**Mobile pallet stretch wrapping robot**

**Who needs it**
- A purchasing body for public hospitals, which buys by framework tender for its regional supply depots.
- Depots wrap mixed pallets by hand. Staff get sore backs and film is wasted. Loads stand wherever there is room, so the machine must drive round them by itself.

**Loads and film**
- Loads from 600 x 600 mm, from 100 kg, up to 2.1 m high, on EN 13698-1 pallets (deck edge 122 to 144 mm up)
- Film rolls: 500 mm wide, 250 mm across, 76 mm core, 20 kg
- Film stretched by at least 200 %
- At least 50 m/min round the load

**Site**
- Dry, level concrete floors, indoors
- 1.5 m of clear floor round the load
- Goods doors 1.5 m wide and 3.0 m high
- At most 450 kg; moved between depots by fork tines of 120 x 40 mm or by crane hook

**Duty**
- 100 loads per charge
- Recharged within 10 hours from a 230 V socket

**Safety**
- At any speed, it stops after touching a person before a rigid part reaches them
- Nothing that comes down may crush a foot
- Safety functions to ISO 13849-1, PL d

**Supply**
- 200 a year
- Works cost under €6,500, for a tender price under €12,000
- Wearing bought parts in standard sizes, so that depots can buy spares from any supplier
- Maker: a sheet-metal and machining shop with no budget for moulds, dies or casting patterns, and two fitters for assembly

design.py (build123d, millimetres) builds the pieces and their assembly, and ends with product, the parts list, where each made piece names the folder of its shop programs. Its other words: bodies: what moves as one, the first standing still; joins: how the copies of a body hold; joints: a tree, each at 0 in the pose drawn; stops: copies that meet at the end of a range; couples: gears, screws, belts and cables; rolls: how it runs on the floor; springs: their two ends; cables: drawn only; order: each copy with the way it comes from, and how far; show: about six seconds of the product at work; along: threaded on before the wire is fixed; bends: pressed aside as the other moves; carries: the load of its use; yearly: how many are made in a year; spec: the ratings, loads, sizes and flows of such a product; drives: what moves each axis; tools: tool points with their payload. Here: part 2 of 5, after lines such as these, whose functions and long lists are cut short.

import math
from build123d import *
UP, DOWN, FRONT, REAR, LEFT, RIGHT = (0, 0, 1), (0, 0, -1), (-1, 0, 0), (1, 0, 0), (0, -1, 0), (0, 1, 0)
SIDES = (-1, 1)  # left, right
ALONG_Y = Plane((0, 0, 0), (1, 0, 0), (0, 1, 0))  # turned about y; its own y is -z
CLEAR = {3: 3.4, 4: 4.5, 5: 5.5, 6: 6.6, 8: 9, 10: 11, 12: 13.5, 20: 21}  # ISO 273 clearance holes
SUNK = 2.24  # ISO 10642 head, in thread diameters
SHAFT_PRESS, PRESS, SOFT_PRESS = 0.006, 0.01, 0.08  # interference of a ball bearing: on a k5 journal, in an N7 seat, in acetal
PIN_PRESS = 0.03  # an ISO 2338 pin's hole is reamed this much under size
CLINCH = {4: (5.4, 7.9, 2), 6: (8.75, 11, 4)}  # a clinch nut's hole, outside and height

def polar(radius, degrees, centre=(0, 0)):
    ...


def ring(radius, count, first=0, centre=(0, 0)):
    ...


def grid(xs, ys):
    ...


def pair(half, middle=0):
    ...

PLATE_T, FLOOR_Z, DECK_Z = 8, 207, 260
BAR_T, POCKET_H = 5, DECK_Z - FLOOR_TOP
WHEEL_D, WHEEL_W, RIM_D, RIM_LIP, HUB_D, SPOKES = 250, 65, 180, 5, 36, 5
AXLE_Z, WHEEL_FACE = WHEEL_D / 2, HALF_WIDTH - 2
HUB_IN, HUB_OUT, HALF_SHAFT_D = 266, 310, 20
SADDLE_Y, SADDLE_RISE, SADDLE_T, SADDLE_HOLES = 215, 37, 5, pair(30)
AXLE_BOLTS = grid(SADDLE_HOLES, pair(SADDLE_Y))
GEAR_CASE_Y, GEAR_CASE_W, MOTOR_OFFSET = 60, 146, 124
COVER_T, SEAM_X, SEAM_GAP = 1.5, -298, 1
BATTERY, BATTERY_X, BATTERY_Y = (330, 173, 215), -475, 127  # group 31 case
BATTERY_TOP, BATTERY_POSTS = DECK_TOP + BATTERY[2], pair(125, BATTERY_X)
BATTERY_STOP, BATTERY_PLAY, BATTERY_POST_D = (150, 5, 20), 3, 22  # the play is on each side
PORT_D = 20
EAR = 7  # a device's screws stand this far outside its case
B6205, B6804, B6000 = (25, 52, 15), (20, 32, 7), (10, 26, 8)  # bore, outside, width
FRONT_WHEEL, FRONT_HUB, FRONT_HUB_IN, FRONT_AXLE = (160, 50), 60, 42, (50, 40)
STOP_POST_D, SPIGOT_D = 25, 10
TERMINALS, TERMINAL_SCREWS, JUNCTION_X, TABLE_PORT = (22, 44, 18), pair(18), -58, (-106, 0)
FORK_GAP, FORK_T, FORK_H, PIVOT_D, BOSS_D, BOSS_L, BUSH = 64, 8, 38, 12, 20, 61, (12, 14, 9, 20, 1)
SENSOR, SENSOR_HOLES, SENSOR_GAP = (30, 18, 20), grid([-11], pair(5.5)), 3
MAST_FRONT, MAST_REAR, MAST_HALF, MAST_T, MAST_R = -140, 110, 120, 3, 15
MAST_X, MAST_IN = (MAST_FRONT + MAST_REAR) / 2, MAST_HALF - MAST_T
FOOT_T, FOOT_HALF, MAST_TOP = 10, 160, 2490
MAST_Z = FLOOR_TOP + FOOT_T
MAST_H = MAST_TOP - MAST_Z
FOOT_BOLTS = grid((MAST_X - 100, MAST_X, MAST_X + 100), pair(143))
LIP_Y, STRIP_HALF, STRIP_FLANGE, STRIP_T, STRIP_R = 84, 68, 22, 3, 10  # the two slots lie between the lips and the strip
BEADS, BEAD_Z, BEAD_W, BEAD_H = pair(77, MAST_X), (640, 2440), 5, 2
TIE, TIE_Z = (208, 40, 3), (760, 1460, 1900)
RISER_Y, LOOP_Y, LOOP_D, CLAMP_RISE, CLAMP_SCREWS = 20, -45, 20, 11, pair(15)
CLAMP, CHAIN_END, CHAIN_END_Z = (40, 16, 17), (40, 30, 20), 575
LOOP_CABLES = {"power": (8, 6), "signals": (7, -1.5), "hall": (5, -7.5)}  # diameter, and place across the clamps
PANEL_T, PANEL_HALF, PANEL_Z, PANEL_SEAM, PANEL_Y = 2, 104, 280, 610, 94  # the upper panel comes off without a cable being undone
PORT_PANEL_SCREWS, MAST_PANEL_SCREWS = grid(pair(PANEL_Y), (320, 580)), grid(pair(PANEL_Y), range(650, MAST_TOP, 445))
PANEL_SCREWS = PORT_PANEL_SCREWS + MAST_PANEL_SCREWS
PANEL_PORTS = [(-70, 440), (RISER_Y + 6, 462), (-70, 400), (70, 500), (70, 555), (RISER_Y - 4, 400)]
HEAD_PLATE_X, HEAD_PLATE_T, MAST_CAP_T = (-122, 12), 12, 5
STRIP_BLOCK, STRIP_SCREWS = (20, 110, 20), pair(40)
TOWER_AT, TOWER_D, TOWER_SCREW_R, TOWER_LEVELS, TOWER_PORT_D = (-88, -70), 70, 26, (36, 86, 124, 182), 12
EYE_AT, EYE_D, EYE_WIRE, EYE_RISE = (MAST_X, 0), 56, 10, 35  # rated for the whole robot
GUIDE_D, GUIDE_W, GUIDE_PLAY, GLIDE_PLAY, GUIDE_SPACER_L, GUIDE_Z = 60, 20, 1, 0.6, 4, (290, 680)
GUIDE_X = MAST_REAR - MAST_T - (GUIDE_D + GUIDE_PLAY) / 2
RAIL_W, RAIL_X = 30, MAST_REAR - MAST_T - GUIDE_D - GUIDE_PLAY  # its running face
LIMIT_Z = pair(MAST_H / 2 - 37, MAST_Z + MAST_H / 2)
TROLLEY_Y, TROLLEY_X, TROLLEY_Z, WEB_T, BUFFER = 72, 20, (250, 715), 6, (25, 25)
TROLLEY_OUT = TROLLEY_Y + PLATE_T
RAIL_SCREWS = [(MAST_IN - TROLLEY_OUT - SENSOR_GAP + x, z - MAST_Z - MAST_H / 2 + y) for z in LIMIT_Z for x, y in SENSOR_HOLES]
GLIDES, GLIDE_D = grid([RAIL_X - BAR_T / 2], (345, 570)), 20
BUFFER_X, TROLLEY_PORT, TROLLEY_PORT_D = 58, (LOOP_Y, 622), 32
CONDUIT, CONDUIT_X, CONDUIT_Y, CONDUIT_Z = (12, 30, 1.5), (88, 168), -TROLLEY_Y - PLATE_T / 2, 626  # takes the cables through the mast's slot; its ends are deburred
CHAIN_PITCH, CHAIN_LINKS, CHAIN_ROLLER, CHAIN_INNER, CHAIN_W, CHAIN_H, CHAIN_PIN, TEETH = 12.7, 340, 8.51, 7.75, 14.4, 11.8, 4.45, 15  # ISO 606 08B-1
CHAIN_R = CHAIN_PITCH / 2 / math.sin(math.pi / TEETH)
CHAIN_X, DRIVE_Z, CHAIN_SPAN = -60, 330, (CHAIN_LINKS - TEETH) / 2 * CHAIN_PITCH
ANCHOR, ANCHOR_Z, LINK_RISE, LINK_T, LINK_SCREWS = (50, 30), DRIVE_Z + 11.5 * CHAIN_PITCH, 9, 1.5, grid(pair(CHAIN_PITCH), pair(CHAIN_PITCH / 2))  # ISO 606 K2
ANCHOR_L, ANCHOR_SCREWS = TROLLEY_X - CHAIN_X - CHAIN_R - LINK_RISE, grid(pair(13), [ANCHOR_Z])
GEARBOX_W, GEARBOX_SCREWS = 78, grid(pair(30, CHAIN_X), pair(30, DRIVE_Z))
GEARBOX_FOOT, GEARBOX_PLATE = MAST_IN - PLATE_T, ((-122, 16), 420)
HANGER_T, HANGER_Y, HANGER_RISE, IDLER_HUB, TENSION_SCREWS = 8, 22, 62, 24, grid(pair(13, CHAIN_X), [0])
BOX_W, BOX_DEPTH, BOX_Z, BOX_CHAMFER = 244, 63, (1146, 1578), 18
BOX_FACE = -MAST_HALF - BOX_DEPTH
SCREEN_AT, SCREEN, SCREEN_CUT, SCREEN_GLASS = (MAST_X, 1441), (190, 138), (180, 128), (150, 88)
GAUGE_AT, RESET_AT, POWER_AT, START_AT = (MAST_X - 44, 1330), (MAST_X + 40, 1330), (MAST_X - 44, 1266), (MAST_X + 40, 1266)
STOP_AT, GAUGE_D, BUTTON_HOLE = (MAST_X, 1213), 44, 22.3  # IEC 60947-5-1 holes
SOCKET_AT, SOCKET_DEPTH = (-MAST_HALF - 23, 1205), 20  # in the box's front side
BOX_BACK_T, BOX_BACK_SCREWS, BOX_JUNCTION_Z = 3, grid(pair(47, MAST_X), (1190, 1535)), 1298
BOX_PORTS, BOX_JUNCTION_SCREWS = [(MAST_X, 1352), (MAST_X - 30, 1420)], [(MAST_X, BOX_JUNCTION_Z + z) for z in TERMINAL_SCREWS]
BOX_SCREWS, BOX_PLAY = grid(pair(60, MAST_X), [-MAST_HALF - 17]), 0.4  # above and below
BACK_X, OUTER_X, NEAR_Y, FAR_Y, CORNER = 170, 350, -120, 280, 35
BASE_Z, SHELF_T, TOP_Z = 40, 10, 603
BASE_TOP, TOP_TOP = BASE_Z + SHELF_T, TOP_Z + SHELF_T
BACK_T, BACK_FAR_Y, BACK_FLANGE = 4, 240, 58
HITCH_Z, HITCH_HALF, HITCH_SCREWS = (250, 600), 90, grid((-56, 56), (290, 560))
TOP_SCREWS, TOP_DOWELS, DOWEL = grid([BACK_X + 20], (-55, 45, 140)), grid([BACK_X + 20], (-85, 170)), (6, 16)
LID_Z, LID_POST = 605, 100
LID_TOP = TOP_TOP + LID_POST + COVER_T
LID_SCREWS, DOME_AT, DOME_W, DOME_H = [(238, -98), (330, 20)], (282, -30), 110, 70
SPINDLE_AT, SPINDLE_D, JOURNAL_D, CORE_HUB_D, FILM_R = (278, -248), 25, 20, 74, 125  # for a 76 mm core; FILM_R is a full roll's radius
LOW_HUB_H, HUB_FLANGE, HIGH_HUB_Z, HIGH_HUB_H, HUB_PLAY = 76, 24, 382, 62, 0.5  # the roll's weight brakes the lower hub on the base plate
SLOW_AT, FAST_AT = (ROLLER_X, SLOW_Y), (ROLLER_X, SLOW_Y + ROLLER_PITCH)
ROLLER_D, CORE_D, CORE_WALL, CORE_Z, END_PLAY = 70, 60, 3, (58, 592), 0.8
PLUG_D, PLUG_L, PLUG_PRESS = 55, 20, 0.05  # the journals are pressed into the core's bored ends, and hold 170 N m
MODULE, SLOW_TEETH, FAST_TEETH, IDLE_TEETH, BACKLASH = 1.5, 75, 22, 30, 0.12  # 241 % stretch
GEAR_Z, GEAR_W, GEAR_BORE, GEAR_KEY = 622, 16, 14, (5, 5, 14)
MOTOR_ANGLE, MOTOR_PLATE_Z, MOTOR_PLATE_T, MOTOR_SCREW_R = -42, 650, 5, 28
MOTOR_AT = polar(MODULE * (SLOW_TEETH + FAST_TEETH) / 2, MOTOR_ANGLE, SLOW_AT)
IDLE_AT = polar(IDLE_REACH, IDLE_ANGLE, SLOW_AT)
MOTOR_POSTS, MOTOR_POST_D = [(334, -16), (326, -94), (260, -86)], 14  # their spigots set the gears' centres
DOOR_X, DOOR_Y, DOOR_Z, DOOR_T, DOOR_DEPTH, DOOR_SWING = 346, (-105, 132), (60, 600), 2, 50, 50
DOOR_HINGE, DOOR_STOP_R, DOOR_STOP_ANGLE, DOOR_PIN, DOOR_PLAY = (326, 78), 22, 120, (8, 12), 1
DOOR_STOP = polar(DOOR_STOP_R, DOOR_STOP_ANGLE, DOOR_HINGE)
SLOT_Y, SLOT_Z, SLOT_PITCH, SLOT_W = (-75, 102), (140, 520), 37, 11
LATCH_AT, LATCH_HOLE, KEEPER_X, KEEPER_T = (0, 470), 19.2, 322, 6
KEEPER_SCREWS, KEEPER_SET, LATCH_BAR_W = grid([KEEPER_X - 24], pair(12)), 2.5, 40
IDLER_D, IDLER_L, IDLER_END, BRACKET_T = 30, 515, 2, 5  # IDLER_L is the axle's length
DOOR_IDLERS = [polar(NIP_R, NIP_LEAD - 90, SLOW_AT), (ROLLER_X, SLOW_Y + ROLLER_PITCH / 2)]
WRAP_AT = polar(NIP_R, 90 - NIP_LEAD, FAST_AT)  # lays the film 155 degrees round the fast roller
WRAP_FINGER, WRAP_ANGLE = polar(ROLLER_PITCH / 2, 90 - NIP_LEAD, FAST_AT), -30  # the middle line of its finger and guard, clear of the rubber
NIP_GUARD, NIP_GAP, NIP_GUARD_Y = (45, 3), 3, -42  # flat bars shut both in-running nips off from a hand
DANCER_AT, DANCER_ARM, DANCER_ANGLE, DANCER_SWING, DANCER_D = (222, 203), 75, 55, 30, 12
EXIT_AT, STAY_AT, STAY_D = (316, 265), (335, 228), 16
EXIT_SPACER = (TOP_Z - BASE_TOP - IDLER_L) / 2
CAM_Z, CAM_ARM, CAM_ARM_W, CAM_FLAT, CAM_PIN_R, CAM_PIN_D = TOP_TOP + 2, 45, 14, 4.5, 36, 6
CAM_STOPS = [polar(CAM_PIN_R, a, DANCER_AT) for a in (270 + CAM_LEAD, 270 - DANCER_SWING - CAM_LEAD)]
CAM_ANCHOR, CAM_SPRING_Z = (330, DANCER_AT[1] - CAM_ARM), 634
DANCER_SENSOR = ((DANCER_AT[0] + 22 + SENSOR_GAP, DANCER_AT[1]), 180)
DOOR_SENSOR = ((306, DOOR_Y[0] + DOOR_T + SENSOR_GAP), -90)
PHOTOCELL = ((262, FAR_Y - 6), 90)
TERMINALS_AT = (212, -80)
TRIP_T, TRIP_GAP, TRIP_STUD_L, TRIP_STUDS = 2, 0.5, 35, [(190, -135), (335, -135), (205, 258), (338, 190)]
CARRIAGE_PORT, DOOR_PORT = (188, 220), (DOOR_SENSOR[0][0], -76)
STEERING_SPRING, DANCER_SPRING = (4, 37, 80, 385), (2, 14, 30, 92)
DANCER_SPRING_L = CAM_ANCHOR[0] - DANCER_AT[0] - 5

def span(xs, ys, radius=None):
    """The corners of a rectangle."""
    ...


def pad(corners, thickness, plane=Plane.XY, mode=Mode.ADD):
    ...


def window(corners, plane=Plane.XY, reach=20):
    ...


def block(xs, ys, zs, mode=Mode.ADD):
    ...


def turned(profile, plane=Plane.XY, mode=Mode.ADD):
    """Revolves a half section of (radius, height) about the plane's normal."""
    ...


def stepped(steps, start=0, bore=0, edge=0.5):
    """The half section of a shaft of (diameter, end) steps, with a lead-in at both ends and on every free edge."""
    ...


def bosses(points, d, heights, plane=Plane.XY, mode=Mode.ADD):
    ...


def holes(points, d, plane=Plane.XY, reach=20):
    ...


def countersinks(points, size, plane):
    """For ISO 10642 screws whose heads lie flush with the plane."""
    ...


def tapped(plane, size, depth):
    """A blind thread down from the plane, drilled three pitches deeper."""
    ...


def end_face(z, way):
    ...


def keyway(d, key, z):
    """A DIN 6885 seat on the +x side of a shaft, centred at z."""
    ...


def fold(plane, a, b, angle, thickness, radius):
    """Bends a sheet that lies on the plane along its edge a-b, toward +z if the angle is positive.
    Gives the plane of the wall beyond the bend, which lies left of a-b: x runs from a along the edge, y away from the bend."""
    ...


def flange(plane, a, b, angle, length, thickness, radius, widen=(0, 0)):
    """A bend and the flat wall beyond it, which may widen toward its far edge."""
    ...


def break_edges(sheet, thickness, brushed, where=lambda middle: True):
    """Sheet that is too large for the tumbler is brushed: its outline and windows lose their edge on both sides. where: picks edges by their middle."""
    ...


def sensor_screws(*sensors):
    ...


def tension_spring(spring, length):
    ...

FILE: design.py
# Mast and lift


def mast_side(side, brushed):
    """side: -1 left, 1 right. A channel with two beads; its sizes are heights above the floor."""
    wall, flat = Plane.XZ.offset(MAST_IN if side < 0 else -MAST_HALF), (MAST_FRONT + MAST_R, MAST_REAR - MAST_R)
    outer = Plane((0, side * MAST_HALF, 0), (-side, 0, 0), (0, side, 0))
    with BuildPart() as channel:
        pad(span(flat, (MAST_Z, MAST_TOP)), MAST_T, wall)
        for a, b in (((flat[0], MAST_Z), (flat[0], MAST_TOP)), ((flat[1], MAST_TOP), (flat[1], MAST_Z))):
            flange(wall, a, b, 90 * side, MAST_HALF - MAST_R - LIP_Y, MAST_T, MAST_R - MAST_T)
        break_edges(channel, MAST_T, brushed)
        for x in BEADS:
            for depth, mode in ((MAST_T, Mode.ADD), (0, Mode.SUBTRACT)):
                for sunk in (0, BEAD_H):
                    with BuildSketch(outer.offset(-depth - sunk)), Locations((-side * x, sum(BEAD_Z) / 2)):
                        SlotCenterToCenter(BEAD_Z[1] - BEAD_Z[0] - BEAD_W, BEAD_W + 2 * (BEAD_H - sunk), 90)
                loft(ruled=True, mode=mode)
        holes([(y, z) for y, z in PANEL_SCREWS if y * side > 0], CLINCH[6][0], Plane.YZ.offset(MAST_FRONT), 5)
        if side < 0:
            holes(BOX_BACK_SCREWS, CLINCH[6][0], wall)
            holes(BOX_PORTS, PORT_D, wall)
            holes(BOX_JUNCTION_SCREWS, 7, wall)  # room for their tips
            holes([(x - TROLLEY_OUT - SENSOR_GAP, z + y) for z in LIMIT_Z for x, y in SENSOR_HOLES], 7, Plane.YZ.offset(MAST_FRONT), 5)  # for the driver, to the limit switches
        else:
            holes(GEARBOX_SCREWS, CLEAR[6], wall)
    return channel.part


def make_left_mast_side(brushed=True):
    return mast_side(-1, brushed)


def make_right_mast_side(brushed=True):
    return mast_side(1, brushed)


def make_mast_foot(brushed=True):
    with BuildPart() as foot:
        pad(span((MAST_FRONT - 1, MAST_REAR + 3), pair(FOOT_HALF), 5), FOOT_T)
        holes(FOOT_BOLTS, CLEAR[10])
        break_edges(foot, FOOT_T, brushed)
    return foot.part


def make_gearbox_plate():
    """Welded to the right side and the foot; it takes the chain's pull off the thin wall."""
    with BuildPart() as plate:
        (front, rear), top = GEARBOX_PLATE
        pad([(front, MAST_Z), (rear, MAST_Z), (rear, top, 10), (front, top, 10)], PLATE_T, Plane.XZ)
        holes(GEARBOX_SCREWS, CLEAR[6], Plane.XZ)
    return plate.part


def make_mast_rail():
    """Drawn about the middle of its running face's root; it is the same either way up."""
    with BuildPart() as rail:
        block((-BAR_T, 0), (0, RAIL_W), pair(MAST_H / 2))
        holes(RAIL_SCREWS, 3, Plane.YZ)
    return rail.part


def make_mast_tie():
    with BuildPart() as tie:
        block((0, TIE[2]), pair(TIE[0] / 2), pair(TIE[1] / 2))
        holes([(RISER_Y + y, 0) for y in CLAMP_SCREWS], 3, Plane.YZ)
        holes([(LOOP_Y + y, 0) for y in CLAMP_SCREWS], 4, Plane.YZ)
    return tie.part


def make_head_plate():
    with BuildPart() as plate:
        pad(span(HEAD_PLATE_X, pair(MAST_IN)), HEAD_PLATE_T)
        holes([EYE_AT], 12)
        holes([TOWER_AT], PORT_D)
        holes(ring(TOWER_SCREW_R, 3, 0, TOWER_AT), 5)
        countersinks(TENSION_SCREWS, 8, Plane.XY.offset(HEAD_PLATE_T))
    return plate.part


def make_mast_cap():
    with BuildPart() as cap:
        pad(span((MAST_FRONT, MAST_REAR), pair(MAST_HALF), MAST_R), MAST_CAP_T)
        holes([EYE_AT], CLEAR[12])
        holes([TOWER_AT], TOWER_PORT_D)
        holes(TENSION_SCREWS, 7)  # for the key that tensions the chain
        holes(ring(TOWER_SCREW_R, 3, 0, TOWER_AT), CLEAR[5])
    return cap.part


def make_strip_block():
    with BuildPart() as bar:
        block((-STRIP_BLOCK[0], 0), pair(STRIP_BLOCK[1] / 2), pair(STRIP_BLOCK[2] / 2))
        holes(grid(STRIP_SCREWS, [0]), 5, Plane.YZ, STRIP_BLOCK[0])
    return bar.part


def make_cover_strip(brushed=True):
    wall, half, ends = Plane.YZ.offset(-STRIP_T), STRIP_HALF - STRIP_R, (MAST_Z + 1, MAST_TOP - 1)
    with BuildPart() as strip:
        pad(span(pair(half), ends), STRIP_T, wall)
        for a, b in (((-half, ends[0]), (-half, ends[1])), ((half, ends[1]), (half, ends[0]))):
            flange(wall, a, b, -90, STRIP_FLANGE - STRIP_R, STRIP_T, STRIP_R - STRIP_T)
        holes(grid(STRIP_SCREWS, (MAST_Z + STRIP_BLOCK[2] / 2, MAST_TOP - STRIP_BLOCK[2] / 2)), CLEAR[5], wall, 3)
        break_edges(strip, STRIP_T, brushed)
    return strip.part


def make_mast_panel(brushed=True):
    with BuildPart() as panel:
        pad(span(pair(PANEL_HALF), (PANEL_SEAM + SEAM_GAP, MAST_TOP), 3), PANEL_T, Plane.YZ)
        holes(MAST_PANEL_SCREWS, CLEAR[6], Plane.YZ)
        break_edges(panel, PANEL_T, brushed)
    return panel.part


def make_port_panel(brushed=True):
    with BuildPart() as panel:
        pad(span(pair(PANEL_HALF), (PANEL_Z, PANEL_SEAM), 3), PANEL_T, Plane.YZ)
        holes(PORT_PANEL_SCREWS, CLEAR[6], Plane.YZ)
        holes(PANEL_PORTS, PORT_D, Plane.YZ)
        break_edges(panel, PANEL_T, brushed)
    return panel.part


def make_trolley_cheek(brushed=True):
    low, high = TROLLEY_Z
    rear, notch = BACK_X - PLATE_T, (CONDUIT_Z - CONDUIT[1] / 2, CONDUIT_Z + 22)
    with BuildPart() as cheek:
        pad([(TROLLEY_X, low), (rear, low), (rear, notch[0]), (48, notch[0], 8), (48, notch[1], 8), (98, notch[1], 10), (98, high, 10), (TROLLEY_X, high)], PLATE_T, Plane.XZ)
        holes(grid([GUIDE_X], GUIDE_Z) + GLIDES, 10, Plane.XZ)
        break_edges(cheek, PLATE_T, brushed)
    return cheek.part


def make_trolley_web():
    t, half = WEB_T, TROLLEY_Y
    wall, low, high = Plane.YZ, TROLLEY_Z[0] + 2 * t, TROLLEY_Z[1] - 2 * t
    with BuildPart() as web:
        pad(span(pair(half), (low, high)), t, wall)
        for a, b in (((-half, high), (half, high)), ((half, low), (-half, low))):
            flange(wall, a, b, 90, 44, t, t)
        holes([(BUFFER_X - TROLLEY_X, 0)], 6, reach=high + 2 * t)
        holes(ANCHOR_SCREWS, CLEAR[8], wall, 8)
        holes([TROLLEY_PORT], TROLLEY_PORT_D, wall, 8)
        holes([(LOOP_Y + y, CHAIN_END_Z) for y in CLAMP_SCREWS], 4, wall, 8)
        window(span(pair(45), (low + 35, ANCHOR_Z - 60), 15), wall, 8)
    return web.part


def make_cable_conduit():
    width, height, wall = CONDUIT
    with BuildPart() as conduit:
        for inset, mode in ((0, Mode.ADD), (wall, Mode.SUBTRACT)):
            pad(span(pair(width / 2 - inset), pair(height / 2 - inset), 2 * wall - inset), CONDUIT_X[1] - CONDUIT_X[0], Plane.YZ, mode)
    return conduit.part


def make_hitch_plate(brushed=True):
    with BuildPart() as plate:
        pad(span(pair(HITCH_HALF), HITCH_Z, 5), PLATE_T, Plane.YZ)
        holes(HITCH_SCREWS, 8, Plane.YZ)
        window(span(pair(42), (HITCH_Z[0] + 70, HITCH_Z[1] - 70), 15), Plane.YZ)
        break_edges(plate, PLATE_T, brushed)
    return plate.part


def make_guide_wheel():
    """The web between its two bearings keeps it from walking off them."""
    bore, outside, width = B6000
    seat = (outside - SOFT_PRESS) / 2
    with BuildPart() as wheel:
        turned(stepped([(GUIDE_D, GUIDE_W)], bore=outside - 4, edge=1))
        for end in (end_face(0, -1), end_face(GUIDE_W, 1)):
            turned([(0, 0), (seat + 0.5, 0), (seat, -0.5), (seat, -width), (0, -width)], end, Mode.SUBTRACT)
    return wheel.part


def spacer(d, bore, length):
    with BuildPart() as sleeve:
        turned(stepped([(d, length)], bore=bore, edge=0.3))
    return sleeve.part


def make_guide_spacer():
    return spacer(15, 10.2, GUIDE_SPACER_L)


def make_glide():
    with BuildPart() as glide:
        turned(stepped([(10.08, 0), (GLIDE_D, MAST_IN - RAIL_W - TROLLEY_OUT - GLIDE_PLAY)], 1 - PLATE_T))
    return glide.part


def make_chain_anchor():
    """Stands on the trolley's web at z = 0; the chain's attachment link is screwed to its other end."""
    with BuildPart() as anchor:
        block(pair(ANCHOR[0] / 2), pair(ANCHOR[1] / 2), (0, ANCHOR_L))
        for y, z in ANCHOR_SCREWS:
            tapped(Plane((y, 0, 0), z_dir=DOWN), 8, 14)
        for at in LINK_SCREWS:
            tapped(Plane((*at, ANCHOR_L)), 4, 10)
    return anchor.part


def make_idler_hanger():
    """Drawn about the idler's middle. Two screws in the chain's plane draw it up."""
    t, half = HANGER_T, 34
    wall, top = Plane.XZ.offset(-HANGER_Y - t), HANGER_RISE - 2.5 * t
    with BuildPart() as hanger:
        pad([(-half, -20, 12), (half, -20, 12), (half, top), (-half, top)], t, wall)
        flange(wall, (-half, top), (half, top), 90, 30, t, 1.5 * t)
        holes([(0, 0)], 12.2, wall)
        holes([(x - CHAIN_X, y) for x, y in TENSION_SCREWS], 8, Plane.XY.offset(HANGER_RISE), t)
    return hanger.part


def make_idler_spacer():
    return spacer(24, 12.2, HANGER_Y - IDLER_HUB / 2)


# Control box


def make_control_box(brushed=True):
    """Drawn about the middle of its face's lower edge; the face looks to -y."""
    # The corner seams are welded shut and ground; they are drawn open
    t, slant = COVER_T, BOX_CHAMFER * math.sqrt(2)
    lead, grow = 2 * t * math.tan(math.pi / 8), BOX_CHAMFER - 1.2
    half, low, high = BOX_W / 2 - BOX_CHAMFER - lead, 2 * t, BOX_Z[1] - BOX_Z[0] - BOX_CHAMFER - lead
    face, side = Plane.XZ.offset(-t), BOX_DEPTH - BOX_CHAMFER - lead
    local = lambda points: [(x - MAST_X, z - BOX_Z[0]) for x, z in points]
    with BuildPart() as box:
        pad(span(pair(half), (low, high)), t, face)
        for a, b, widen in (((-half, low), (-half, high), (0, grow)), ((-half, high), (half, high), (grow, grow)), ((half, high), (half, low), (grow, 0))):
            chamfer_wall = flange(face, a, b, -45, slant - 2 * lead, t, t, widen)
            flange(chamfer_wall, (-widen[0], slant - 2 * lead), (math.dist(a, b) + widen[1], slant - 2 * lead), -45, side, t, t)
        bottom = fold(face, (half, low), (-half, low), -90, t, t)
        pad([(0, 0), (2 * half, 0), (2 * half + grow, grow), (2 * half + grow, BOX_DEPTH - 2 * t), (-grow, BOX_DEPTH - 2 * t), (-grow, grow)], t, bottom)
        (x, z), = local([SCREEN_AT])
        window(span(pair(SCREEN_CUT[0] / 2, x), pair(SCREEN_CUT[1] / 2, z), 1), face, 3)
        holes(local([RESET_AT, POWER_AT, START_AT, STOP_AT]), BUTTON_HOLE, face, 3)
        holes(local([GAUGE_AT]), GAUGE_D + 0.3, face, 3)
        holes([(SOCKET_AT[0] - BOX_FACE, SOCKET_AT[1] - BOX_Z[0])], BUTTON_HOLE, Plane.YZ.offset(-BOX_W / 2), 3)
        holes([(x - MAST_X, y - BOX_FACE) for x, y in BOX_SCREWS], CLEAR[4], reach=BOX_Z[1])
        break_edges(box, t, brushed, lambda middle: middle.Y > BOX_DEPTH - t)  # its rim
    return box.part


def make_box_back():
    t, half = BOX_BACK_T, 100
    low, high = BOX_Z[0] + COVER_T + 2 * t, BOX_Z[1] - COVER_T - BOX_PLAY - 2 * t
    with BuildPart() as back:
        pad(span(pair(half, MAST_X), (low, high)), t, Plane.XZ)
        for a, b in (((MAST_X - half, high), (MAST_X + half, high)), ((MAST_X + half, low), (MAST_X - half, low))):
            flange(Plane.XZ, a, b, 90, 22, t, t)
        holes(BOX_BACK_SCREWS, CLEAR[6], Plane.XZ, 3)
        holes(BOX_PORTS, PORT_D, Plane.XZ, 3)
        holes(BOX_JUNCTION_SCREWS, 3, Plane.XZ, 3)
        holes([(x, y + MAST_HALF) for x, y in BOX_SCREWS], CLINCH[4][0], reach=BOX_Z[1])
    return back.part


# Film carriage


def far_end(inset):
    """The bevelled end of the carriage's plates and lid."""
    xs, y, cut = (BACK_X + inset, OUTER_X - inset), FAR_Y - inset, CORNER - inset * math.tan(math.pi / 8) * math.sqrt(2)
    return [(xs[1], y - cut), (xs[1] - cut, y), (xs[0] + cut, y), (xs[0], y - cut)]


def bearing_seats(plane):
    """Seats for the stretch rollers' bearings, down from the plane."""
    bore, outside, width = B6804
    seat = (outside - PRESS) / 2
    holes([SLOW_AT, FAST_AT], outside - 5)
    for x, y in (SLOW_AT, FAST_AT):
        turned([(0, 0), (seat + 0.5, 0), (seat, -0.5), (seat, -width), (0, -width)], plane.shift_origin((x, y, plane.origin.Z)), Mode.SUBTRACT)


BASE_OUTLINE = [*far_end(0), (BACK_X, -150, 10), (250, -300, 40), (310, -300, 40), (OUTER_X, -238, 10)]


def make_base_plate(brushed=True):
    with BuildPart() as base:
        pad(BASE_OUTLINE, SHELF_T)
        bearing_seats(end_face(SHELF_T, 1))
        holes([DANCER_AT], BUSH[1])
        holes([SPINDLE_AT], CLEAR[10])
        holes([EXIT_AT, STAY_AT, *TRIP_STUDS], CLEAR[6])
        holes([CARRIAGE_PORT], PORT_D)
        break_edges(base, SHELF_T, brushed)
    return base.part


def make_trip_plate(brushed=True):
    """Its near end is drawn round a full roll, and runs into the base plate's sides at 45 degrees."""
    (x, y), r = SPINDLE_AT, FILM_R
    flank = y + r * math.tan(math.pi / 8)
    near = [(BACK_X, flank + BACK_X - x + r), (x - r, flank), (x - r, y - r, r - 5), (x + r, y - r, r - 5), (x + r, flank), (OUTER_X, flank + x + r - OUTER_X)]
    with BuildPart() as plate:
        pad([c if len(c) > 2 else (*c, 5) for c in [*far_end(0), *near]], TRIP_T)
        holes(TRIP_STUDS, 5)  # for M5 clinch studs
        break_edges(plate, TRIP_T, brushed)
    return plate.part


def make_top_plate(brushed=True):
    inset = COVER_T + 1
    with BuildPart() as top:
        pad([*far_end(inset), (BACK_X + inset, NEAR_Y + inset, 2), (OUTER_X - inset, NEAR_Y + inset, 2)], SHELF_T)
        bearing_seats(end_face(0, -1))
        holes([DANCER_AT], BUSH[1])
        holes([IDLE_AT, CARRIAGE_PORT, DOOR_PORT], 10)
        holes([*TOP_SCREWS, EXIT_AT, STAY_AT], CLEAR[6])
        holes(LID_SCREWS + KEEPER_SCREWS, 6)
        holes(MOTOR_POSTS, SPIGOT_D)
        holes(CAM_STOPS, CAM_PIN_D - PIN_PRESS)
        holes(TOP_DOWELS, DOWEL[0] - PIN_PRESS)
        holes([CAM_ANCHOR], 5)
        holes(sensor_screws(DANCER_SENSOR, DOOR_SENSOR, PHOTOCELL) + [(TERMINALS_AT[0], TERMINALS_AT[1] + y) for y in TERMINAL_SCREWS], 3)
        break_edges(top, SHELF_T, brushed)
    return top.part


def make_carriage_back(brushed=True):
    t = BACK_T
    ys, top = (NEAR_Y + 2 * t, BACK_FAR_Y - 2 * t), TOP_Z - 2 * t
    shelf = (ys[0] + 12, ys[1] - 45)
    with BuildPart() as back:
        pad([(ys[0], BASE_TOP), (ys[1], BASE_TOP), (ys[1], TOP_Z), (shelf[1] + t, TOP_Z), (shelf[1] + t, top - t), (shelf[1], top - t), (shelf[1], top),
             (shelf[0], top), (shelf[0], top - t), (shelf[0] - t, top - t), (shelf[0] - t, TOP_Z), (ys[0], TOP_Z)], t, Plane.YZ)
        flange(Plane.YZ, (ys[0], BASE_TOP), (ys[0], TOP_Z), 90, BACK_FLANGE - 2 * t, t, t)
        flange(Plane.YZ, (ys[1], TOP_Z), (ys[1], BASE_TOP), 90, 28, t, t)
        flange(Plane.YZ, (shelf[0], top), (shelf[1], top), 90, 24, t, t)
        holes(HITCH_SCREWS, CLEAR[8], Plane.YZ, 6)
        holes([(x - BACK_X, y) for x, y in TOP_SCREWS], CLEAR[6], Plane.XY.offset(TOP_Z), 6)
        holes([(x - BACK_X, y) for x, y in TOP_DOWELS], DOWEL[0] + 0.02, Plane.XY.offset(TOP_Z), 6)  # reamed after welding, in a jig that stands in the base plate's seats
        break_edges(back, t, brushed)
    return back.part


def make_nip_guard():
    with BuildPart() as guard:
        block((0, NIP_GUARD[0]), pair(NIP_GUARD[1] / 2), (0, IDLER_L))
    return guard.part


def make_stay():
    with BuildPart() as stay:
        turned(stepped([(STAY_D, TOP_Z - BASE_TOP)]))
        tapped(end_face(0, -1), 6, 14)
        tapped(end_face(TOP_Z - BASE_TOP, 1), 6, 14)
    return stay.part


def folded_lid(corners, depth):
    """A top at z = 0 with a wall bent down from every edge; corners are its outside, counter-clockwise."""
    # The upright seams are welded shut and ground; they are drawn open
    top, inner = Plane.XY.offset(-COVER_T), []
    for before, here, after in zip(corners[-1:] + corners, corners, corners[1:] + corners):
        ways = [(Vector(*q) - Vector(*here)).normalized() for q in (before, after)]
        corner = Vector(*here) + (ways[0] + ways[1]) * (2 * COVER_T / abs(ways[0].cross(ways[1]).Z))
        inner.append((corner.X, corner.Y))
    pad(inner, COVER_T, top)
    for a, b in zip(inner[1:] + inner, inner):
        flange(top, a, b, -90, depth - 2 * COVER_T, COVER_T, COVER_T)


def make_carriage_lid(brushed=True):
    with BuildPart() as lid:
        folded_lid([*far_end(0), (BACK_X, NEAR_Y), (OUTER_X, NEAR_Y)], LID_TOP - LID_Z)
        holes([DOME_AT], DOME_W - 6, reach=3)
        holes(LID_SCREWS, CLEAR[6], reach=3)
        holes([(PHOTOCELL[0][0], TOP_TOP + SENSOR[2] / 2 - LID_TOP)], 11, Plane.XZ.offset(-FAR_Y), 3)
        near, far = pair(CONDUIT[0] / 2, CONDUIT_Y)
        window([(near, -200), (far, -200), *[(y, CONDUIT_Z + CONDUIT[1] / 2 + 2 - LID_TOP, 4) for y in (far, near)]], Plane.YZ.offset(BACK_X), 3)
        break_edges(lid, COVER_T, brushed, lambda middle: middle.Z < LID_Z - LID_TOP + COVER_T)  # its rim
    return lid.part


def make_motor_dome():
    with BuildPart() as dome:
        folded_lid(ring(DOME_W / 2 / math.cos(math.pi / 8), 8, 22.5), DOME_H)
    return dome.part


def make_film_spindle():
    with BuildPart() as spindle:
        top = HIGH_HUB_Z + HIGH_HUB_H - 6 + HUB_PLAY - BASE_TOP
        turned(stepped([(JOURNAL_D - 0.1, LOW_HUB_H + HUB_PLAY), (SPINDLE_D, HIGH_HUB_Z - BASE_TOP), (JOURNAL_D - 0.1, top)]))
        tapped(end_face(0, -1), 10, 24)
        tapped(end_face(top, 1), 8, 18)
    return spindle.part


def make_lower_hub():
    with BuildPart() as hub:
        r = CORE_HUB_D / 2
        turned([(JOURNAL_D / 2, 0), (r + 4, 0), (r + 5, 1), (r + 5, HUB_FLANGE - 1), (r + 4, HUB_FLANGE), (r, HUB_FLANGE), (r, LOW_HUB_H - 10), (r - 4, LOW_HUB_H - 6), (20, LOW_HUB_H - 6),
                (20, LOW_HUB_H - 1), (19, LOW_HUB_H), (JOURNAL_D / 2, LOW_HUB_H)])
    return hub.part


def make_upper_hub():
    with BuildPart() as hub:
        r, top = CORE_HUB_D / 2, HIGH_HUB_H
        turned([(JOURNAL_D / 2, 0), (r - 8, 0), (r, 8), (r, top - 8), (r - 5, top), (17, top), (17, top - 6), (JOURNAL_D / 2, top - 6)])
    return hub.part


def make_roller_core():
    length, seat = CORE_Z[1] - CORE_Z[0], PLUG_D / 2
    with BuildPart() as core:
        turned(stepped([(CORE_D, length)], bore=CORE_D - 2 * CORE_WALL, edge=0.3))
        for end in (end_face(0, -1), end_face(length, 1)):
            turned([(0, 0), (seat + 0.3, 0), (seat, -0.3), (seat, -PLUG_L - 1), (0, -PLUG_L - 1)], end, Mode.SUBTRACT)
    return core.part


def make_roller_sleeve():
    # Once it is bonded, it is ground true between the journals; it is drawn and cut at its finished size
    with BuildPart() as sleeve:
        turned(span((CORE_D / 2 + 0.05, ROLLER_D / 2), (0, CORE_Z[1] - CORE_Z[0] - 12)))
    return sleeve.part


def make_lower_journal():
    """Drawn from the core's end, pointing out of it."""
    shoulder = CORE_Z[0] - BASE_TOP
    with BuildPart() as journal:
        turned(stepped([(PLUG_D + PLUG_PRESS, 0), (CORE_D - 1, 3), (23.5, shoulder), (B6804[0] + SHAFT_PRESS, shoulder + B6804[2])], -PLUG_L))
    return journal.part


def make_upper_journal():
    shoulder, gear = TOP_Z - END_PLAY - CORE_Z[1], GEAR_Z - CORE_Z[1]
    with BuildPart() as journal:
        turned(stepped([(PLUG_D + PLUG_PRESS, 0), (CORE_D - 1, 3), (23.5, shoulder), (B6804[0] - 0.01, gear), (GEAR_BORE - 0.02, gear + GEAR_W - 0.3)], -PLUG_L))
        keyway(GEAR_BORE, GEAR_KEY, gear + GEAR_W / 2)
        tapped(end_face(gear + GEAR_W - 0.3, 1), 5, 12)
    return journal.part


def spur_teeth(teeth):
    """Involute teeth of 20 degrees, one on +x, from z = 0 up."""
    pitch = MODULE * teeth / 2
    base, tip, root = pitch * math.cos(math.radians(20)), pitch + MODULE, pitch - 1.25 * MODULE
    involute = lambda r: math.tan(math.acos(min(base / r, 1))) - math.acos(min(base / r, 1))
    half = lambda r: math.degrees((math.pi * MODULE / 2 - BACKLASH) / 2 / pitch + involute(pitch) - involute(r))
    start = max(base, root)
    with BuildLine(mode=Mode.PRIVATE) as tooth:
        for s in SIDES:
            ThreePointArc(*[polar(r, s * half(r)) for r in (start, pitch, tip)])
            if start > root:
                Line(polar(root, s * half(root)), polar(start, s * half(start)))
        ThreePointArc(*[polar(tip, s * half(tip)) for s in (-1, 0, 1)])
        ThreePointArc(polar(root, half(root)), polar(root, 180 / teeth), polar(root, 360 / teeth - half(root)))
    rim = Wire([edge.rotate(Axis.Z, 360 * k / teeth) for k in range(teeth) for edge in tooth.edges()])
    extrude(Face(rim), amount=GEAR_W, dir=UP)


KEYWAY_TOP = GEAR_BORE / 2 + 2.3  # DIN 6885


def keyed_gear(teeth):
    with BuildPart() as gear:
        spur_teeth(teeth)
        holes([(0, 0)], GEAR_BORE)
        window(span((0, KEYWAY_TOP), pair(GEAR_KEY[0] / 2)))
    return gear.part


def make_slow_gear():
    return keyed_gear(SLOW_TEETH)


def make_pinion():
    return keyed_gear(FAST_TEETH)


IDLE_SEAT, IDLE_FLOOR, IDLE_BORE = B6000[1] - PRESS, 5, 22
GEAR_SPACER_L = GEAR_Z + GEAR_W - IDLE_FLOOR - B6000[2] - TOP_TOP


def make_idle_gear():
    """It is fitted seat down, so that its shoulder lies on the bearing."""
    seat = IDLE_SEAT / 2
    with BuildPart() as gear:
        spur_teeth(IDLE_TEETH)
        holes([(0, 0)], IDLE_BORE)
        turned([(0, IDLE_FLOOR), (seat, IDLE_FLOOR), (seat, GEAR_W - 0.5), (seat + 0.5, GEAR_W), (0, GEAR_W)], mode=Mode.SUBTRACT)
    return gear.part


def make_gear_spacer():
    return spacer(15, 10.2, GEAR_SPACER_L)


def make_motor_post():
    height = MOTOR_PLATE_Z - TOP_TOP
    top = height + MOTOR_PLATE_T - 0.5
    with BuildPart() as post:
        turned(stepped([(SPIGOT_D + 0.04, 0), (MOTOR_POST_D, height), (SPIGOT_D - 0.04, top)], 0.5 - SHELF_T))
        tapped(end_face(top, 1), 8, 18)
    return post.part


def make_exit_spacer():
    return spacer(14, 6.6, EXIT_SPACER)


def make_motor_plate():
    with BuildPart() as plate:
        pad([(248, -98, 10), (338, -106, 10), (345, -4, 10), (262, -4, 15), (248, -30, 15)], MOTOR_PLATE_T)
        holes([MOTOR_AT], 40.2)
        holes(ring(MOTOR_SCREW_R, 4, 0, MOTOR_AT), CLEAR[5])
        holes(MOTOR_POSTS, SPIGOT_D)
    return plate.part


def make_idler_tube():
    bore, outside, width = B6000
    length, seat = IDLER_L - 2 * IDLER_END, (outside - PRESS) / 2
    with BuildPart() as tube:
        turned(stepped([(IDLER_D, length)], bore=IDLER_D - 6, edge=0.3))
        for end in (end_face(0, -1), end_face(length, 1)):
            turned([(0, 0), (seat + 0.3, 0), (seat, -0.3), (seat, -width), (0, -width)], end, Mode.SUBTRACT)
    return tube.part


def make_idler_axle():
    seat, journal = IDLER_END + B6000[2], B6000[0] + SHAFT_PRESS
    with BuildPart() as axle:
        turned(stepped([(journal, seat), (12, IDLER_L - seat), (journal, IDLER_L)], edge=0.3))
        tapped(end_face(0, -1), 6, 14)
        tapped(end_face(IDLER_L, 1), 6, 14)
    return axle.part

def door_slots():
    """The ends of the slots, which fall at 45 degrees toward the far side and leave the latch free."""
    slots = []
    for top in range(SLOT_Z[0] + SLOT_PITCH, SLOT_Z[1] + SLOT_Y[1] - SLOT_Y[0], SLOT_PITCH):
        ys = [max(SLOT_Y[0], SLOT_Y[0] + top - SLOT_Z[1]), min(SLOT_Y[1], SLOT_Y[0] + top - SLOT_Z[0])]
        off = (top + SLOT_Y[0] - LATCH_AT[0] - LATCH_AT[1]) / 2
        gap = math.sqrt(max(32 ** 2 / 2 - off ** 2, 0))
        runs = [(ys[0], LATCH_AT[0] + off - gap), (LATCH_AT[0] + off + gap, ys[1])] if gap else [ys]
        slots += [[(y, top + SLOT_Y[0] - y) for y in run] for run in runs if run[1] - run[0] > 8]
    return slots


def make_door(brushed=True):
    t = DOOR_T
    face, ys = Plane.YZ.offset(DOOR_X - t), (DOOR_Y[0] + 2 * t, DOOR_Y[1] - 2 * t)
    with BuildPart() as door:
        pad(span(ys, DOOR_Z), t, face)
        for a, b in (((ys[0], DOOR_Z[0]), (ys[0], DOOR_Z[1])), ((ys[1], DOOR_Z[1]), (ys[1], DOOR_Z[0]))):
            flange(face, a, b, -90, DOOR_DEPTH - 2 * t, t, t)
        with BuildSketch(face):
            for a, b in door_slots():
                SlotCenterPoint(((a[0] + b[0]) / 2, (a[1] + b[1]) / 2), b, SLOT_W)
        extrude(amount=t, mode=Mode.SUBTRACT)
        holes([LATCH_AT], LATCH_HOLE, face, 3)
        holes([DOOR_HINGE], DOOR_PIN[0] + 0.2, Plane.XZ, DOOR_Y[1] + 1)
        with BuildSketch(Plane.XZ.offset(-DOOR_Y[1])):
            SlotArc(Edge.make_three_point_arc(*[polar(DOOR_STOP_R, DOOR_STOP_ANGLE + DOOR_SWING * k / 2, DOOR_HINGE) for k in range(3)]), DOOR_PIN[0] + 0.2)
        extrude(amount=DOOR_Y[1] - DOOR_Y[0], mode=Mode.SUBTRACT)
        break_edges(door, t, brushed)
    return door.part


def make_latch_bar():
    """Carries the film's pull from the door's sides to the latch."""
    with BuildPart() as bar:
        pad(span((DOOR_Y[0] + 2 * DOOR_T, DOOR_Y[1] - 2 * DOOR_T), pair(LATCH_BAR_W / 2, LATCH_AT[1])), PLATE_T, Plane.YZ)
        holes([LATCH_AT], LATCH_HOLE + 0.8, Plane.YZ)
    return bar.part


def make_door_bracket():
    """Three fingers carry the idlers and the wrap roller; the notch lets the latch's keeper by."""
    spine, neck, face, end = 304, (276, 291), DOOR_X - DOOR_T, DOOR_Y[1] - 13
    near, far = [[(x - 12, y + 12, 11), (x - 12, y - 12, 11)] for x, y in DOOR_IDLERS]
    tips = [polar(s * 10, WRAP_ANGLE + 90, polar(-10, WRAP_ANGLE, WRAP_FINGER)) for s in SIDES]
    roots = [(x, tip[1] + (x - tip[0]) * math.tan(math.radians(WRAP_ANGLE)), 6) for x, tip in zip(neck, tips)]
    with BuildPart() as bracket:
        pad([(face, near[1][1]), (face, end), (neck[1], end, 2), roots[1], (*tips[1], 9), (*tips[0], 9), roots[0], (neck[0], far[0][1], 6), *far, (spine, far[1][1], 6),
             (spine, 26, 4), (333, 26, 4), (333, -26, 4), (spine, -26, 3), (spine, near[0][1], 3), *near], BRACKET_T)
        holes([*DOOR_IDLERS, WRAP_AT], CLEAR[6])
    return bracket.part


def make_hinge_lug():
    with BuildPart() as lug:
        pad([(296, BASE_TOP), (320, BASE_TOP), (320, 66), (336, 70, 6), (336, 88, 6), (322, 108, 6), (304, 108, 6), (296, 90, 6)], PLATE_T, Plane.XZ)
        holes([DOOR_HINGE, DOOR_STOP], DOOR_PIN[0] - PIN_PRESS, Plane.XZ)
    return lug.part


def make_latch_keeper():
    """Hangs from the top plate at z = 0, its catching face at x = 0; its slots set the door tight."""
    t, half = KEEPER_T, 22
    with BuildPart() as keeper:
        pad([(-half, LATCH_AT[1] + 18 - TOP_Z, 8), (half, LATCH_AT[1] + 18 - TOP_Z, 8), (half, -2 * t), (-half, -2 * t)], t, Plane.YZ)
        flange(Plane.YZ, (-half, -2 * t), (half, -2 * t), -90, 30, t, t)
        with BuildSketch(), Locations(*[(x - KEEPER_X, y) for x, y in KEEPER_SCREWS]):
            SlotCenterToCenter(2 * KEEPER_SET, CLEAR[6])
        extrude(amount=-t, mode=Mode.SUBTRACT)
    return keeper.part


def make_dancer_shaft():
    """Its sizes are heights above the floor; the flat at the top drives the cam."""
    d, top = DANCER_D - 0.04, CAM_Z + PLATE_T - 0.3
    with BuildPart() as shaft:
        turned(stepped([(d, BASE_TOP + BUSH[4]), (16, TOP_Z - BUSH[4] - END_PLAY), (d, top)], BASE_Z + 1))
        block((CAM_FLAT, d), pair(d), (CAM_Z, top), Mode.SUBTRACT)
        tapped(end_face(top, 1), 5, 12)
    return shaft.part


def make_dancer_arm():
    with BuildPart() as arm:
        with BuildSketch():
            SlotCenterPoint((DANCER_ARM / 2, 0), (0, 0), 28)
        extrude(amount=BRACKET_T)
        holes([(0, 0)], 16.2)
        holes([(DANCER_ARM, 0)], CLEAR[6])
    return arm.part


def make_dancer_cam():
    """An eccentric, whose rim nears the sensor as the film slackens, with an arm for the spring and the stops."""
    with BuildPart() as cam:
        with BuildSketch():
            with Locations((1, -5)):
                Circle(21.5)
            SlotCenterPoint((0, -CAM_ARM / 2), (0, -CAM_ARM), CAM_ARM_W)
            with BuildSketch(mode=Mode.SUBTRACT):
                Circle(DANCER_D / 2 + 0.05)
                with Locations((CAM_FLAT + 0.05, 0)):
                    Rectangle(DANCER_D, DANCER_D, align=(Align.MIN, Align.CENTER), mode=Mode.SUBTRACT)
        extrude(amount=PLATE_T)
        holes([(0, -CAM_ARM)], 5)
    return cam.part


def make_dancer_spring():
    return tension_spring(DANCER_SPRING, DANCER_SPRING_L)


# Standard parts

FLATS = {3: 5.5, 4: 7, 5: 8, 6: 10, 8: 13, 10: 16, 12: 18, 20: 30}


def hexagon(flats, heights, mode=Mode.ADD):
    pad(ring(flats / math.sqrt(3), 6), heights[1] - heights[0], Plane.XY.offset(heights[0]), mode)


def make_cap_screw(d, length):
    with BuildPart() as screw:
        turned(stepped([(d, 0), ({3: 5.5, 4: 7, 5: 8.5, 6: 10, 8: 13, 10: 16}[d], d)], -length, edge=0.3))
        hexagon({3: 2.5, 4: 3, 5: 4, 6: 5, 8: 6, 10: 8}[d], (0.45 * d, d), Mode.SUBTRACT)
    return screw.part


def make_button_screw(d, length):
    r, high = {4: 7.6, 5: 9.5, 6: 10.5, 8: 14, 10: 17.5}[d] / 2, 0.55 * d
    with BuildPart() as screw:
        turned([(0, -length), (d / 2, -length), (d / 2, 0), (r, 0), (r, 0.2 * high), (0.8 * r, 0.65 * high), (0.45 * r, high), (0, high)])
        hexagon({4: 2.5, 5: 3, 6: 4, 8: 5, 10: 6}[d], (0.3 * high, high), Mode.SUBTRACT)
    return screw.part


def make_sunk_screw(d, length):
    with BuildPart() as screw:
        turned([(0, -length), (d / 2, -length), (d / 2, (1 - SUNK) * d / 2), (SUNK * d / 2, 0), (0, 0)])
        hexagon({3: 2, 8: 5}[d], (-0.4 * d, 0), Mode.SUBTRACT)
    return screw.part


def make_hex_bolt(d, length):
    with BuildPart() as bolt:
        hexagon(FLATS[d], (0, {10: 6.4, 12: 7.5, 20: 12.5}[d]))
        bosses([(0, 0)], d, (-length, 0))
    return bolt.part


def make_nut(d, height, flats=None):
    with BuildPart() as nut:
        hexagon(flats or FLATS[d], (0, height))
        holes([(0, 0)], d)
    return nut.part


def make_lock_nut(d, steel, height):
    with BuildPart() as nut:
        hexagon(FLATS[d], (0, steel))
        bosses([(0, 0)], 0.88 * FLATS[d], (steel, height))
        holes([(0, 0)], d, reach=height)
    return nut.part


def make_ring(bore, outside, height, foot=0):
    """A washer, a bearing's ring, or with no bore a pin or rod."""
    with BuildPart() as part:
        turned(span((bore / 2, outside / 2), (foot, foot + height)))
    return part.part


def make_bearing(bore, outside, width):
    """The inner and the outer ring."""
    race = bore + 0.318 * (outside - bore)
    return make_ring(bore, race, width), make_ring(race + 0.6, outside, width)


def make_clinch_nut(d):
    hole, outside, height = CLINCH[d]
    with BuildPart() as nut:
        turned([(d / 2, -0.9), (hole / 2, -0.9), (hole / 2, 0), (outside / 2, 0), (outside / 2, height), (d / 2, height)])
    return nut.part


def make_circlip(groove, outside, thickness):
    with BuildPart() as clip:
        turned(span((groove / 2, outside / 2), (0, thickness)))
        bosses(grid(pair(2.6), [outside / 2 - 0.4]), 3.6, (0, thickness))
        holes(grid(pair(2.6), [outside / 2 - 0.2]), 1.7)
        window(span(pair(0.8), (0, outside)))
    return clip.part


def make_headed_pin(grip):
    with BuildPart() as pin:
        turned(stepped([(18, 0), (PIVOT_D - 0.04, grip), (11.5, grip + 1.1), (PIVOT_D - 0.04, grip + 4)], -4))  # groove for a DIN 471 circlip
    return pin.part


def make_key(width, height, length):
    """Lies along z, its underside on x = 0."""
    with BuildPart() as key:
        with BuildSketch(Plane((0, 0, 0), (0, 0, 1), (1, 0, 0))):
            SlotOverall(length, width)
        extrude(amount=height)
    return key.part


def make_bush():
    bore, outside, length, collar, collar_t = BUSH
    with BuildPart() as bush:
        turned(stepped([(outside, 0), (collar, collar_t)], collar_t - length, bore, 0.3))
    return bush.part


def make_standoff(size, flats, length):
    """Stud below, thread above."""
    with BuildPart() as post:
        hexagon(flats, (0, length))
        bosses([(0, 0)], size, (-1.3 * size if size > 3 else -3, 0))
        bosses([(0, 0)], size, (length - 2.4 * size, length), mode=Mode.SUBTRACT)
    return post.part


def make_buffer(size=BUFFER, stud=(6, 6)):
    with BuildPart() as buffer:
        turned(stepped([(stud[0], 0), size], -stud[1]))
    return buffer.part


def make_eye_bolt():
    with BuildPart() as eye:
        turned([(0, -20), (6, -20), (6, 0), (12, 0), (12, 3), (6, 8), (4.5, 12), (0, 12)])
        with Locations(Location((0, 0, EYE_RISE), (90, 0, 0))):
            Torus((EYE_D - EYE_WIRE) / 2, EYE_WIRE / 2)
    return eye.part


# Bought units

WHEEL_KEY, WHEEL_KEY_Y = (6, 6, 40), (HUB_IN + HUB_OUT) / 2
SHAFT_ROOT = 150


def make_axle_case():
    """The split gear case with its two tubes and saddles, about the axle's middle."""
    with BuildPart() as case:
        for grow, half in ((0, 38), (5, 8)):
            with BuildSketch(ALONG_Y.offset(GEAR_CASE_Y)):
                SlotCenterPoint((-MOTOR_OFFSET / 2, 0), (0, 0), 2 * (56 + grow))
                Circle(70 + grow)
            extrude(amount=half, both=True)
        bosses(ring(72, 8, 22.5)[:3] + ring(72, 8, 22.5)[5:] + ring(60, 6, 0, (-MOTOR_OFFSET, 0))[2:5], 14, pair(22, GEAR_CASE_Y), ALONG_Y)
        bosses([(0, 0)], 82, pair(GEAR_CASE_W / 2, GEAR_CASE_Y), ALONG_Y)
        bosses([(0, 0)], 45, pair(HUB_IN - 6), ALONG_Y)
        for s in SIDES:
            bosses([(0, 0)], 62, pair(11, s * (HUB_IN - 15)), ALONG_Y)
            block(pair(40), pair(15, s * SADDLE_Y), (SADDLE_RISE - SADDLE_T, SADDLE_RISE))
            block(pair(18), pair(4, s * SADDLE_Y), (0, SADDLE_RISE))
            bosses([(0, 0)], 25.1, sorted((s * SHAFT_ROOT, s * HUB_IN)), ALONG_Y, Mode.SUBTRACT)
        holes(AXLE_BOLTS, 8.5, Plane.XY.offset(SADDLE_RISE), SADDLE_T)
    return case.part


def make_axle_motor():
    """Motor, then brake and encoder, from its flange on the gear case."""
    with BuildPart() as motor:
        turned(stepped([(112, 12), (104, 70), (107, 84), (104, 160), (110, 172), (88, 212), (50, 226)], edge=1))
    return motor.part


def make_half_shaft():
    with BuildPart() as shaft:
        turned(stepped([(25, HUB_IN), (HALF_SHAFT_D, HUB_OUT - 0.5)], SHAFT_ROOT + 0.2))
        keyway(HALF_SHAFT_D, WHEEL_KEY, WHEEL_KEY_Y)
        bosses([(0, 0)], 8, (HUB_OUT - 24, HUB_OUT), mode=Mode.SUBTRACT)
    return shaft.part


def make_wheel_centre():
    r, face = RIM_D / 2, WHEEL_FACE - 1
    with BuildPart() as centre:
        turned(span((HALF_SHAFT_D / 2, HUB_D / 2), (HUB_IN, HUB_OUT)))
        turned(span((r - 9, r), (face - RIM_LIP, face)))
        for x, y in ring(1, SPOKES):
            pad([(16, HUB_OUT - 12), (r - 7, face - 12), (r - 7, face - 3), (16, HUB_OUT - 2)], 8, Plane((0, 0, 0), (x, y, 0), (y, -x, 0)).offset(-4))
        block((0, HALF_SHAFT_D / 2 + 2.8), pair(WHEEL_KEY[0] / 2), (HUB_IN, HUB_OUT), Mode.SUBTRACT)
    return centre.part


def make_wheel_disc():
    r, back, front, web = RIM_D / 2, WHEEL_FACE - WHEEL_W + 1, WHEEL_FACE - 1 - RIM_LIP, pair(1.5, WHEEL_KEY_Y)
    with BuildPart() as disc:
        turned(span((r - 3, r), (back, front)))
        turned(span((HUB_D / 2, r - 3), web))
    return disc.part


def make_wheel_tyre():
    back = WHEEL_FACE - WHEEL_W
    with BuildPart() as tyre:
        turned([(RIM_D / 2, back), (WHEEL_D / 2, back, 12), (WHEEL_D / 2, WHEEL_FACE, 12), (RIM_D / 2, WHEEL_FACE)])
    return tyre.part


def make_idle_wheel(diameter, width):
    """Tread, centre and bearings of a wheel on a fixed 20 mm axle; its hub stands on z = 0."""
    r, (low, high), middle = diameter / 2, pair(width / 2, FRONT_HUB / 2), pair(3, FRONT_HUB / 2)
    with BuildPart() as tread:
        turned([(r - 12, low), (r, low, 5), (r, high, 5), (r - 12, high)])
    with BuildPart() as centre:
        turned([(14.6, 1), (28, 1), (28, middle[0]), (r - 18, middle[0]), (r - 18, low), (r - 12, low), (r - 12, high), (r - 18, high), (r - 18, middle[1]), (28, middle[1]),
                (28, FRONT_HUB - 1), (14.6, FRONT_HUB - 1)])
    return tread.part, centre.part, make_ring(20, 29, FRONT_HUB)


def make_lift_gearmotor():
    """Worm gearbox about its output, with motor, brake and encoder standing on it."""
    ys, worm = (GEARBOX_FOOT - GEARBOX_W, GEARBOX_FOOT), (40, GEARBOX_FOOT - GEARBOX_W / 2)
    with BuildPart() as motor:
        pad([(-50, -50, 10), (50, -50, 10), (71, -30, 10), (71, 50, 6), (-50, 50, 10)], GEARBOX_W, Plane.XZ.offset(-ys[1]))
        bosses([(0, 0)], 60, (ys[0] - 4, ys[0]), ALONG_Y)
        turned(stepped([(48, 60), (70, 72), (66, 196), (70, 206), (62, 246), (44, 262)], 49, edge=1), Plane((*worm, 0)))
        bosses([(0, 0)], 20.1, (ys[0] - 4, ys[1] - 8), ALONG_Y, Mode.SUBTRACT)
        bosses([(x - CHAIN_X, DRIVE_Z - z) for x, z in GEARBOX_SCREWS], 6, (ys[1] - 14, ys[1]), ALONG_Y, Mode.SUBTRACT)
    return motor.part


LIFT_KEY, LIFT_KEY_Y, SPROCKET_T, SPROCKET_HUB, SET_SCREW_Y = (6, 6, 25), 11, 7.2, (45, 24.4), 14


def make_lift_shaft():
    with BuildPart() as shaft:
        turned(stepped([(20, GEARBOX_FOOT - 8.2)], -4))
        keyway(20, LIFT_KEY, LIFT_KEY_Y)
    return shaft.part


def sprocket_teeth():
    """A gap between two teeth lies on +x."""
    turned(stepped([(66, SPROCKET_T / 2)], -SPROCKET_T / 2, edge=1.5))
    holes(ring(CHAIN_R, TEETH), 1.03 * CHAIN_ROLLER)
    holes(ring(CHAIN_R + 3.2, TEETH), 11.6)


def make_drive_sprocket():
    with BuildPart() as sprocket:
        sprocket_teeth()
        bosses([(0, 0)], SPROCKET_HUB[0], (0, SPROCKET_HUB[1]))
        holes([(0, 0)], 20, reach=30)
        window(span((0, 12.8), pair(LIFT_KEY[0] / 2)), reach=30)
        bosses([(0, SET_SCREW_Y)], 6, (-30, 0), Plane.YZ, Mode.SUBTRACT)
    return sprocket.part


def make_idler_sprocket():
    with BuildPart() as sprocket:
        sprocket_teeth()
        bosses([(0, 0)], 40, pair(6))
        holes([(0, 0)], 20.1)
    return sprocket.part


def make_lift_chain():
    # Two bands of plates run round the drive sprocket at the origin and the idler above it
    rollers = []
    for k in range(CHAIN_LINKS):
        half, step = divmod(k, CHAIN_LINKS / 2)
        over = step - CHAIN_SPAN / CHAIN_PITCH
        x, y = (CHAIN_R, step * CHAIN_PITCH) if over < 0 else polar(CHAIN_R, 360 * over / TEETH, (0, CHAIN_SPAN))
        rollers.append((-x, CHAIN_SPAN - y) if half else (x, y))
    with BuildPart() as chain:
        with BuildSketch(Plane.XY.offset(CHAIN_INNER / 2), Plane.XY.offset(-CHAIN_W / 2)):
            with Locations((0, CHAIN_SPAN / 2)):
                SlotCenterToCenter(CHAIN_SPAN, 2 * CHAIN_R + CHAIN_H, 90)
                SlotCenterToCenter(CHAIN_SPAN, 2 * CHAIN_R - CHAIN_H, 90, mode=Mode.SUBTRACT)
        extrude(amount=(CHAIN_W - CHAIN_INNER) / 2)
        bosses(rollers, CHAIN_ROLLER, pair(CHAIN_INNER / 2 + 1))
        holes(grid([CHAIN_R], pair(CHAIN_PITCH / 2, ANCHOR_Z - DRIVE_Z)), CHAIN_PIN)
    return chain.part


def make_attachment_link():
    """The chain's connecting link, with a bent lug on each side; the lugs lie on z = 0."""
    with BuildPart() as link:
        for s in SIDES:
            block(sorted((s * CHAIN_W / 2, s * 19)), pair(12), (0, LINK_T))
            block(sorted((s * CHAIN_W / 2, s * (CHAIN_W / 2 + LINK_T))), pair(12), (0, LINK_RISE + CHAIN_H / 2))
        bosses(grid(pair(CHAIN_PITCH / 2), [LINK_RISE]), CHAIN_PIN, pair(CHAIN_W / 2 + LINK_T + 0.3), Plane.YZ)
        holes(LINK_SCREWS, CLEAR[4], reach=LINK_T)
    return link.part


def make_stretch_gearmotor():
    with BuildPart() as motor:
        turned(stepped([(40, 0), (70, 48), (62, 54), (68, 108), (70, 114), (50, 122)], -3, edge=0.8))
        bosses([(0, 0)], 17.1, (-3, 30), mode=Mode.SUBTRACT)
        bosses(ring(MOTOR_SCREW_R, 4), 5, (0, 12), mode=Mode.SUBTRACT)
    return motor.part


def make_stretch_shaft():
    """From the pinion's lower face upward."""
    with BuildPart() as shaft:
        turned(stepped([(GEAR_BORE - 0.02, GEAR_W), (17, MOTOR_PLATE_Z + MOTOR_PLATE_T + 29.8 - GEAR_Z)], 0.3))
        keyway(GEAR_BORE, GEAR_KEY, GEAR_W / 2)
        bosses([(0, 0)], 5, (0, 13), mode=Mode.SUBTRACT)
    return shaft.part


def make_battery():
    length, width, height = BATTERY
    with BuildPart() as battery:
        pad(span(pair(length / 2), pair(width / 2), 8), height - 25)
        pad(span(pair(length / 2 + 1), pair(width / 2 + 1), 9), 25, Plane.XY.offset(height - 25))
        posts = [(x - BATTERY_X, 0) for x in BATTERY_POSTS]
        bosses(posts, BATTERY_POST_D, (height, height + 8))
        bosses(posts, 13, (height, height + 16))
    return battery.part


def make_terminal_cover():
    """A rubber boot, stretched over a battery's post; the lead leaves through its top."""
    r = 0.97 * BATTERY_POST_D / 2
    with BuildPart() as cover:
        turned([(r, 0), (r + 2, 0), (r + 2, 21, 5), (4, 21), (4, 19), (r, 19, 3)])
    return cover.part


def device_case(width, height, depth, fins=0):
    """An electrical unit on a foot with two screw holes; its terminals face away from the foot."""
    with BuildPart() as case:
        pad(span(pair(width / 2 + 2 * EAR), pair(min(height / 2, 20)), 4), 3)
        pad(span(pair(width / 2), pair(height / 2), 3), depth - 8)
        block(pair(width / 2 - 6), (4 - height / 2, min(18 - height / 2, height / 2 - 4)), (depth - 8, depth))
        for k in range(fins):
            block(pair(1.5, (k + 0.5) * (width - 12) / fins + 6 - width / 2), (24 - height / 2, height / 2 - 3), (depth - 8, depth))
        holes(grid(pair(width / 2 + EAR), [0]), CLEAR[4])
    return case.part


def make_grommet(hole, wall):
    """For a wall that lies on z = 0."""
    bore, neck, lip = hole / 2 - 1.2, hole / 2, hole / 2 + 2
    with BuildPart() as grommet:
        turned([(bore, -1.5), (lip, -1.5), (lip, 0), (neck, 0), (neck, wall), (lip, wall), (lip, wall + 1.5), (bore, wall + 1.5)])
    return grommet.part


def make_cable_clamp(size, screw):
    """Grips the carriage's three cables, which run along its y."""
    length, width, height = size
    with BuildPart() as clamp:
        pad(span(pair(length / 2), pair(width / 2), 3), height)
        for d, across in LOOP_CABLES.values():
            holes([(across, CLAMP_RISE)], d + 0.1, Plane.XZ)
        holes(grid(CLAMP_SCREWS, [0]), CLEAR[screw], reach=height)
    return clamp.part


def make_terminals():
    with BuildPart() as strip:
        block(pair(TERMINALS[0] / 2), pair(TERMINALS[1] / 2), (0, 3))
        block(pair(TERMINALS[0] / 2), pair(TERMINALS[1] / 2 - 8), (0, TERMINALS[2]))
        holes(grid([0], TERMINAL_SCREWS), CLEAR[3])
        holes(grid(pair(5), (-10, -5, 0, 5, 10)), 3.4, Plane.XY.offset(TERMINALS[2]), 3)
    return strip.part
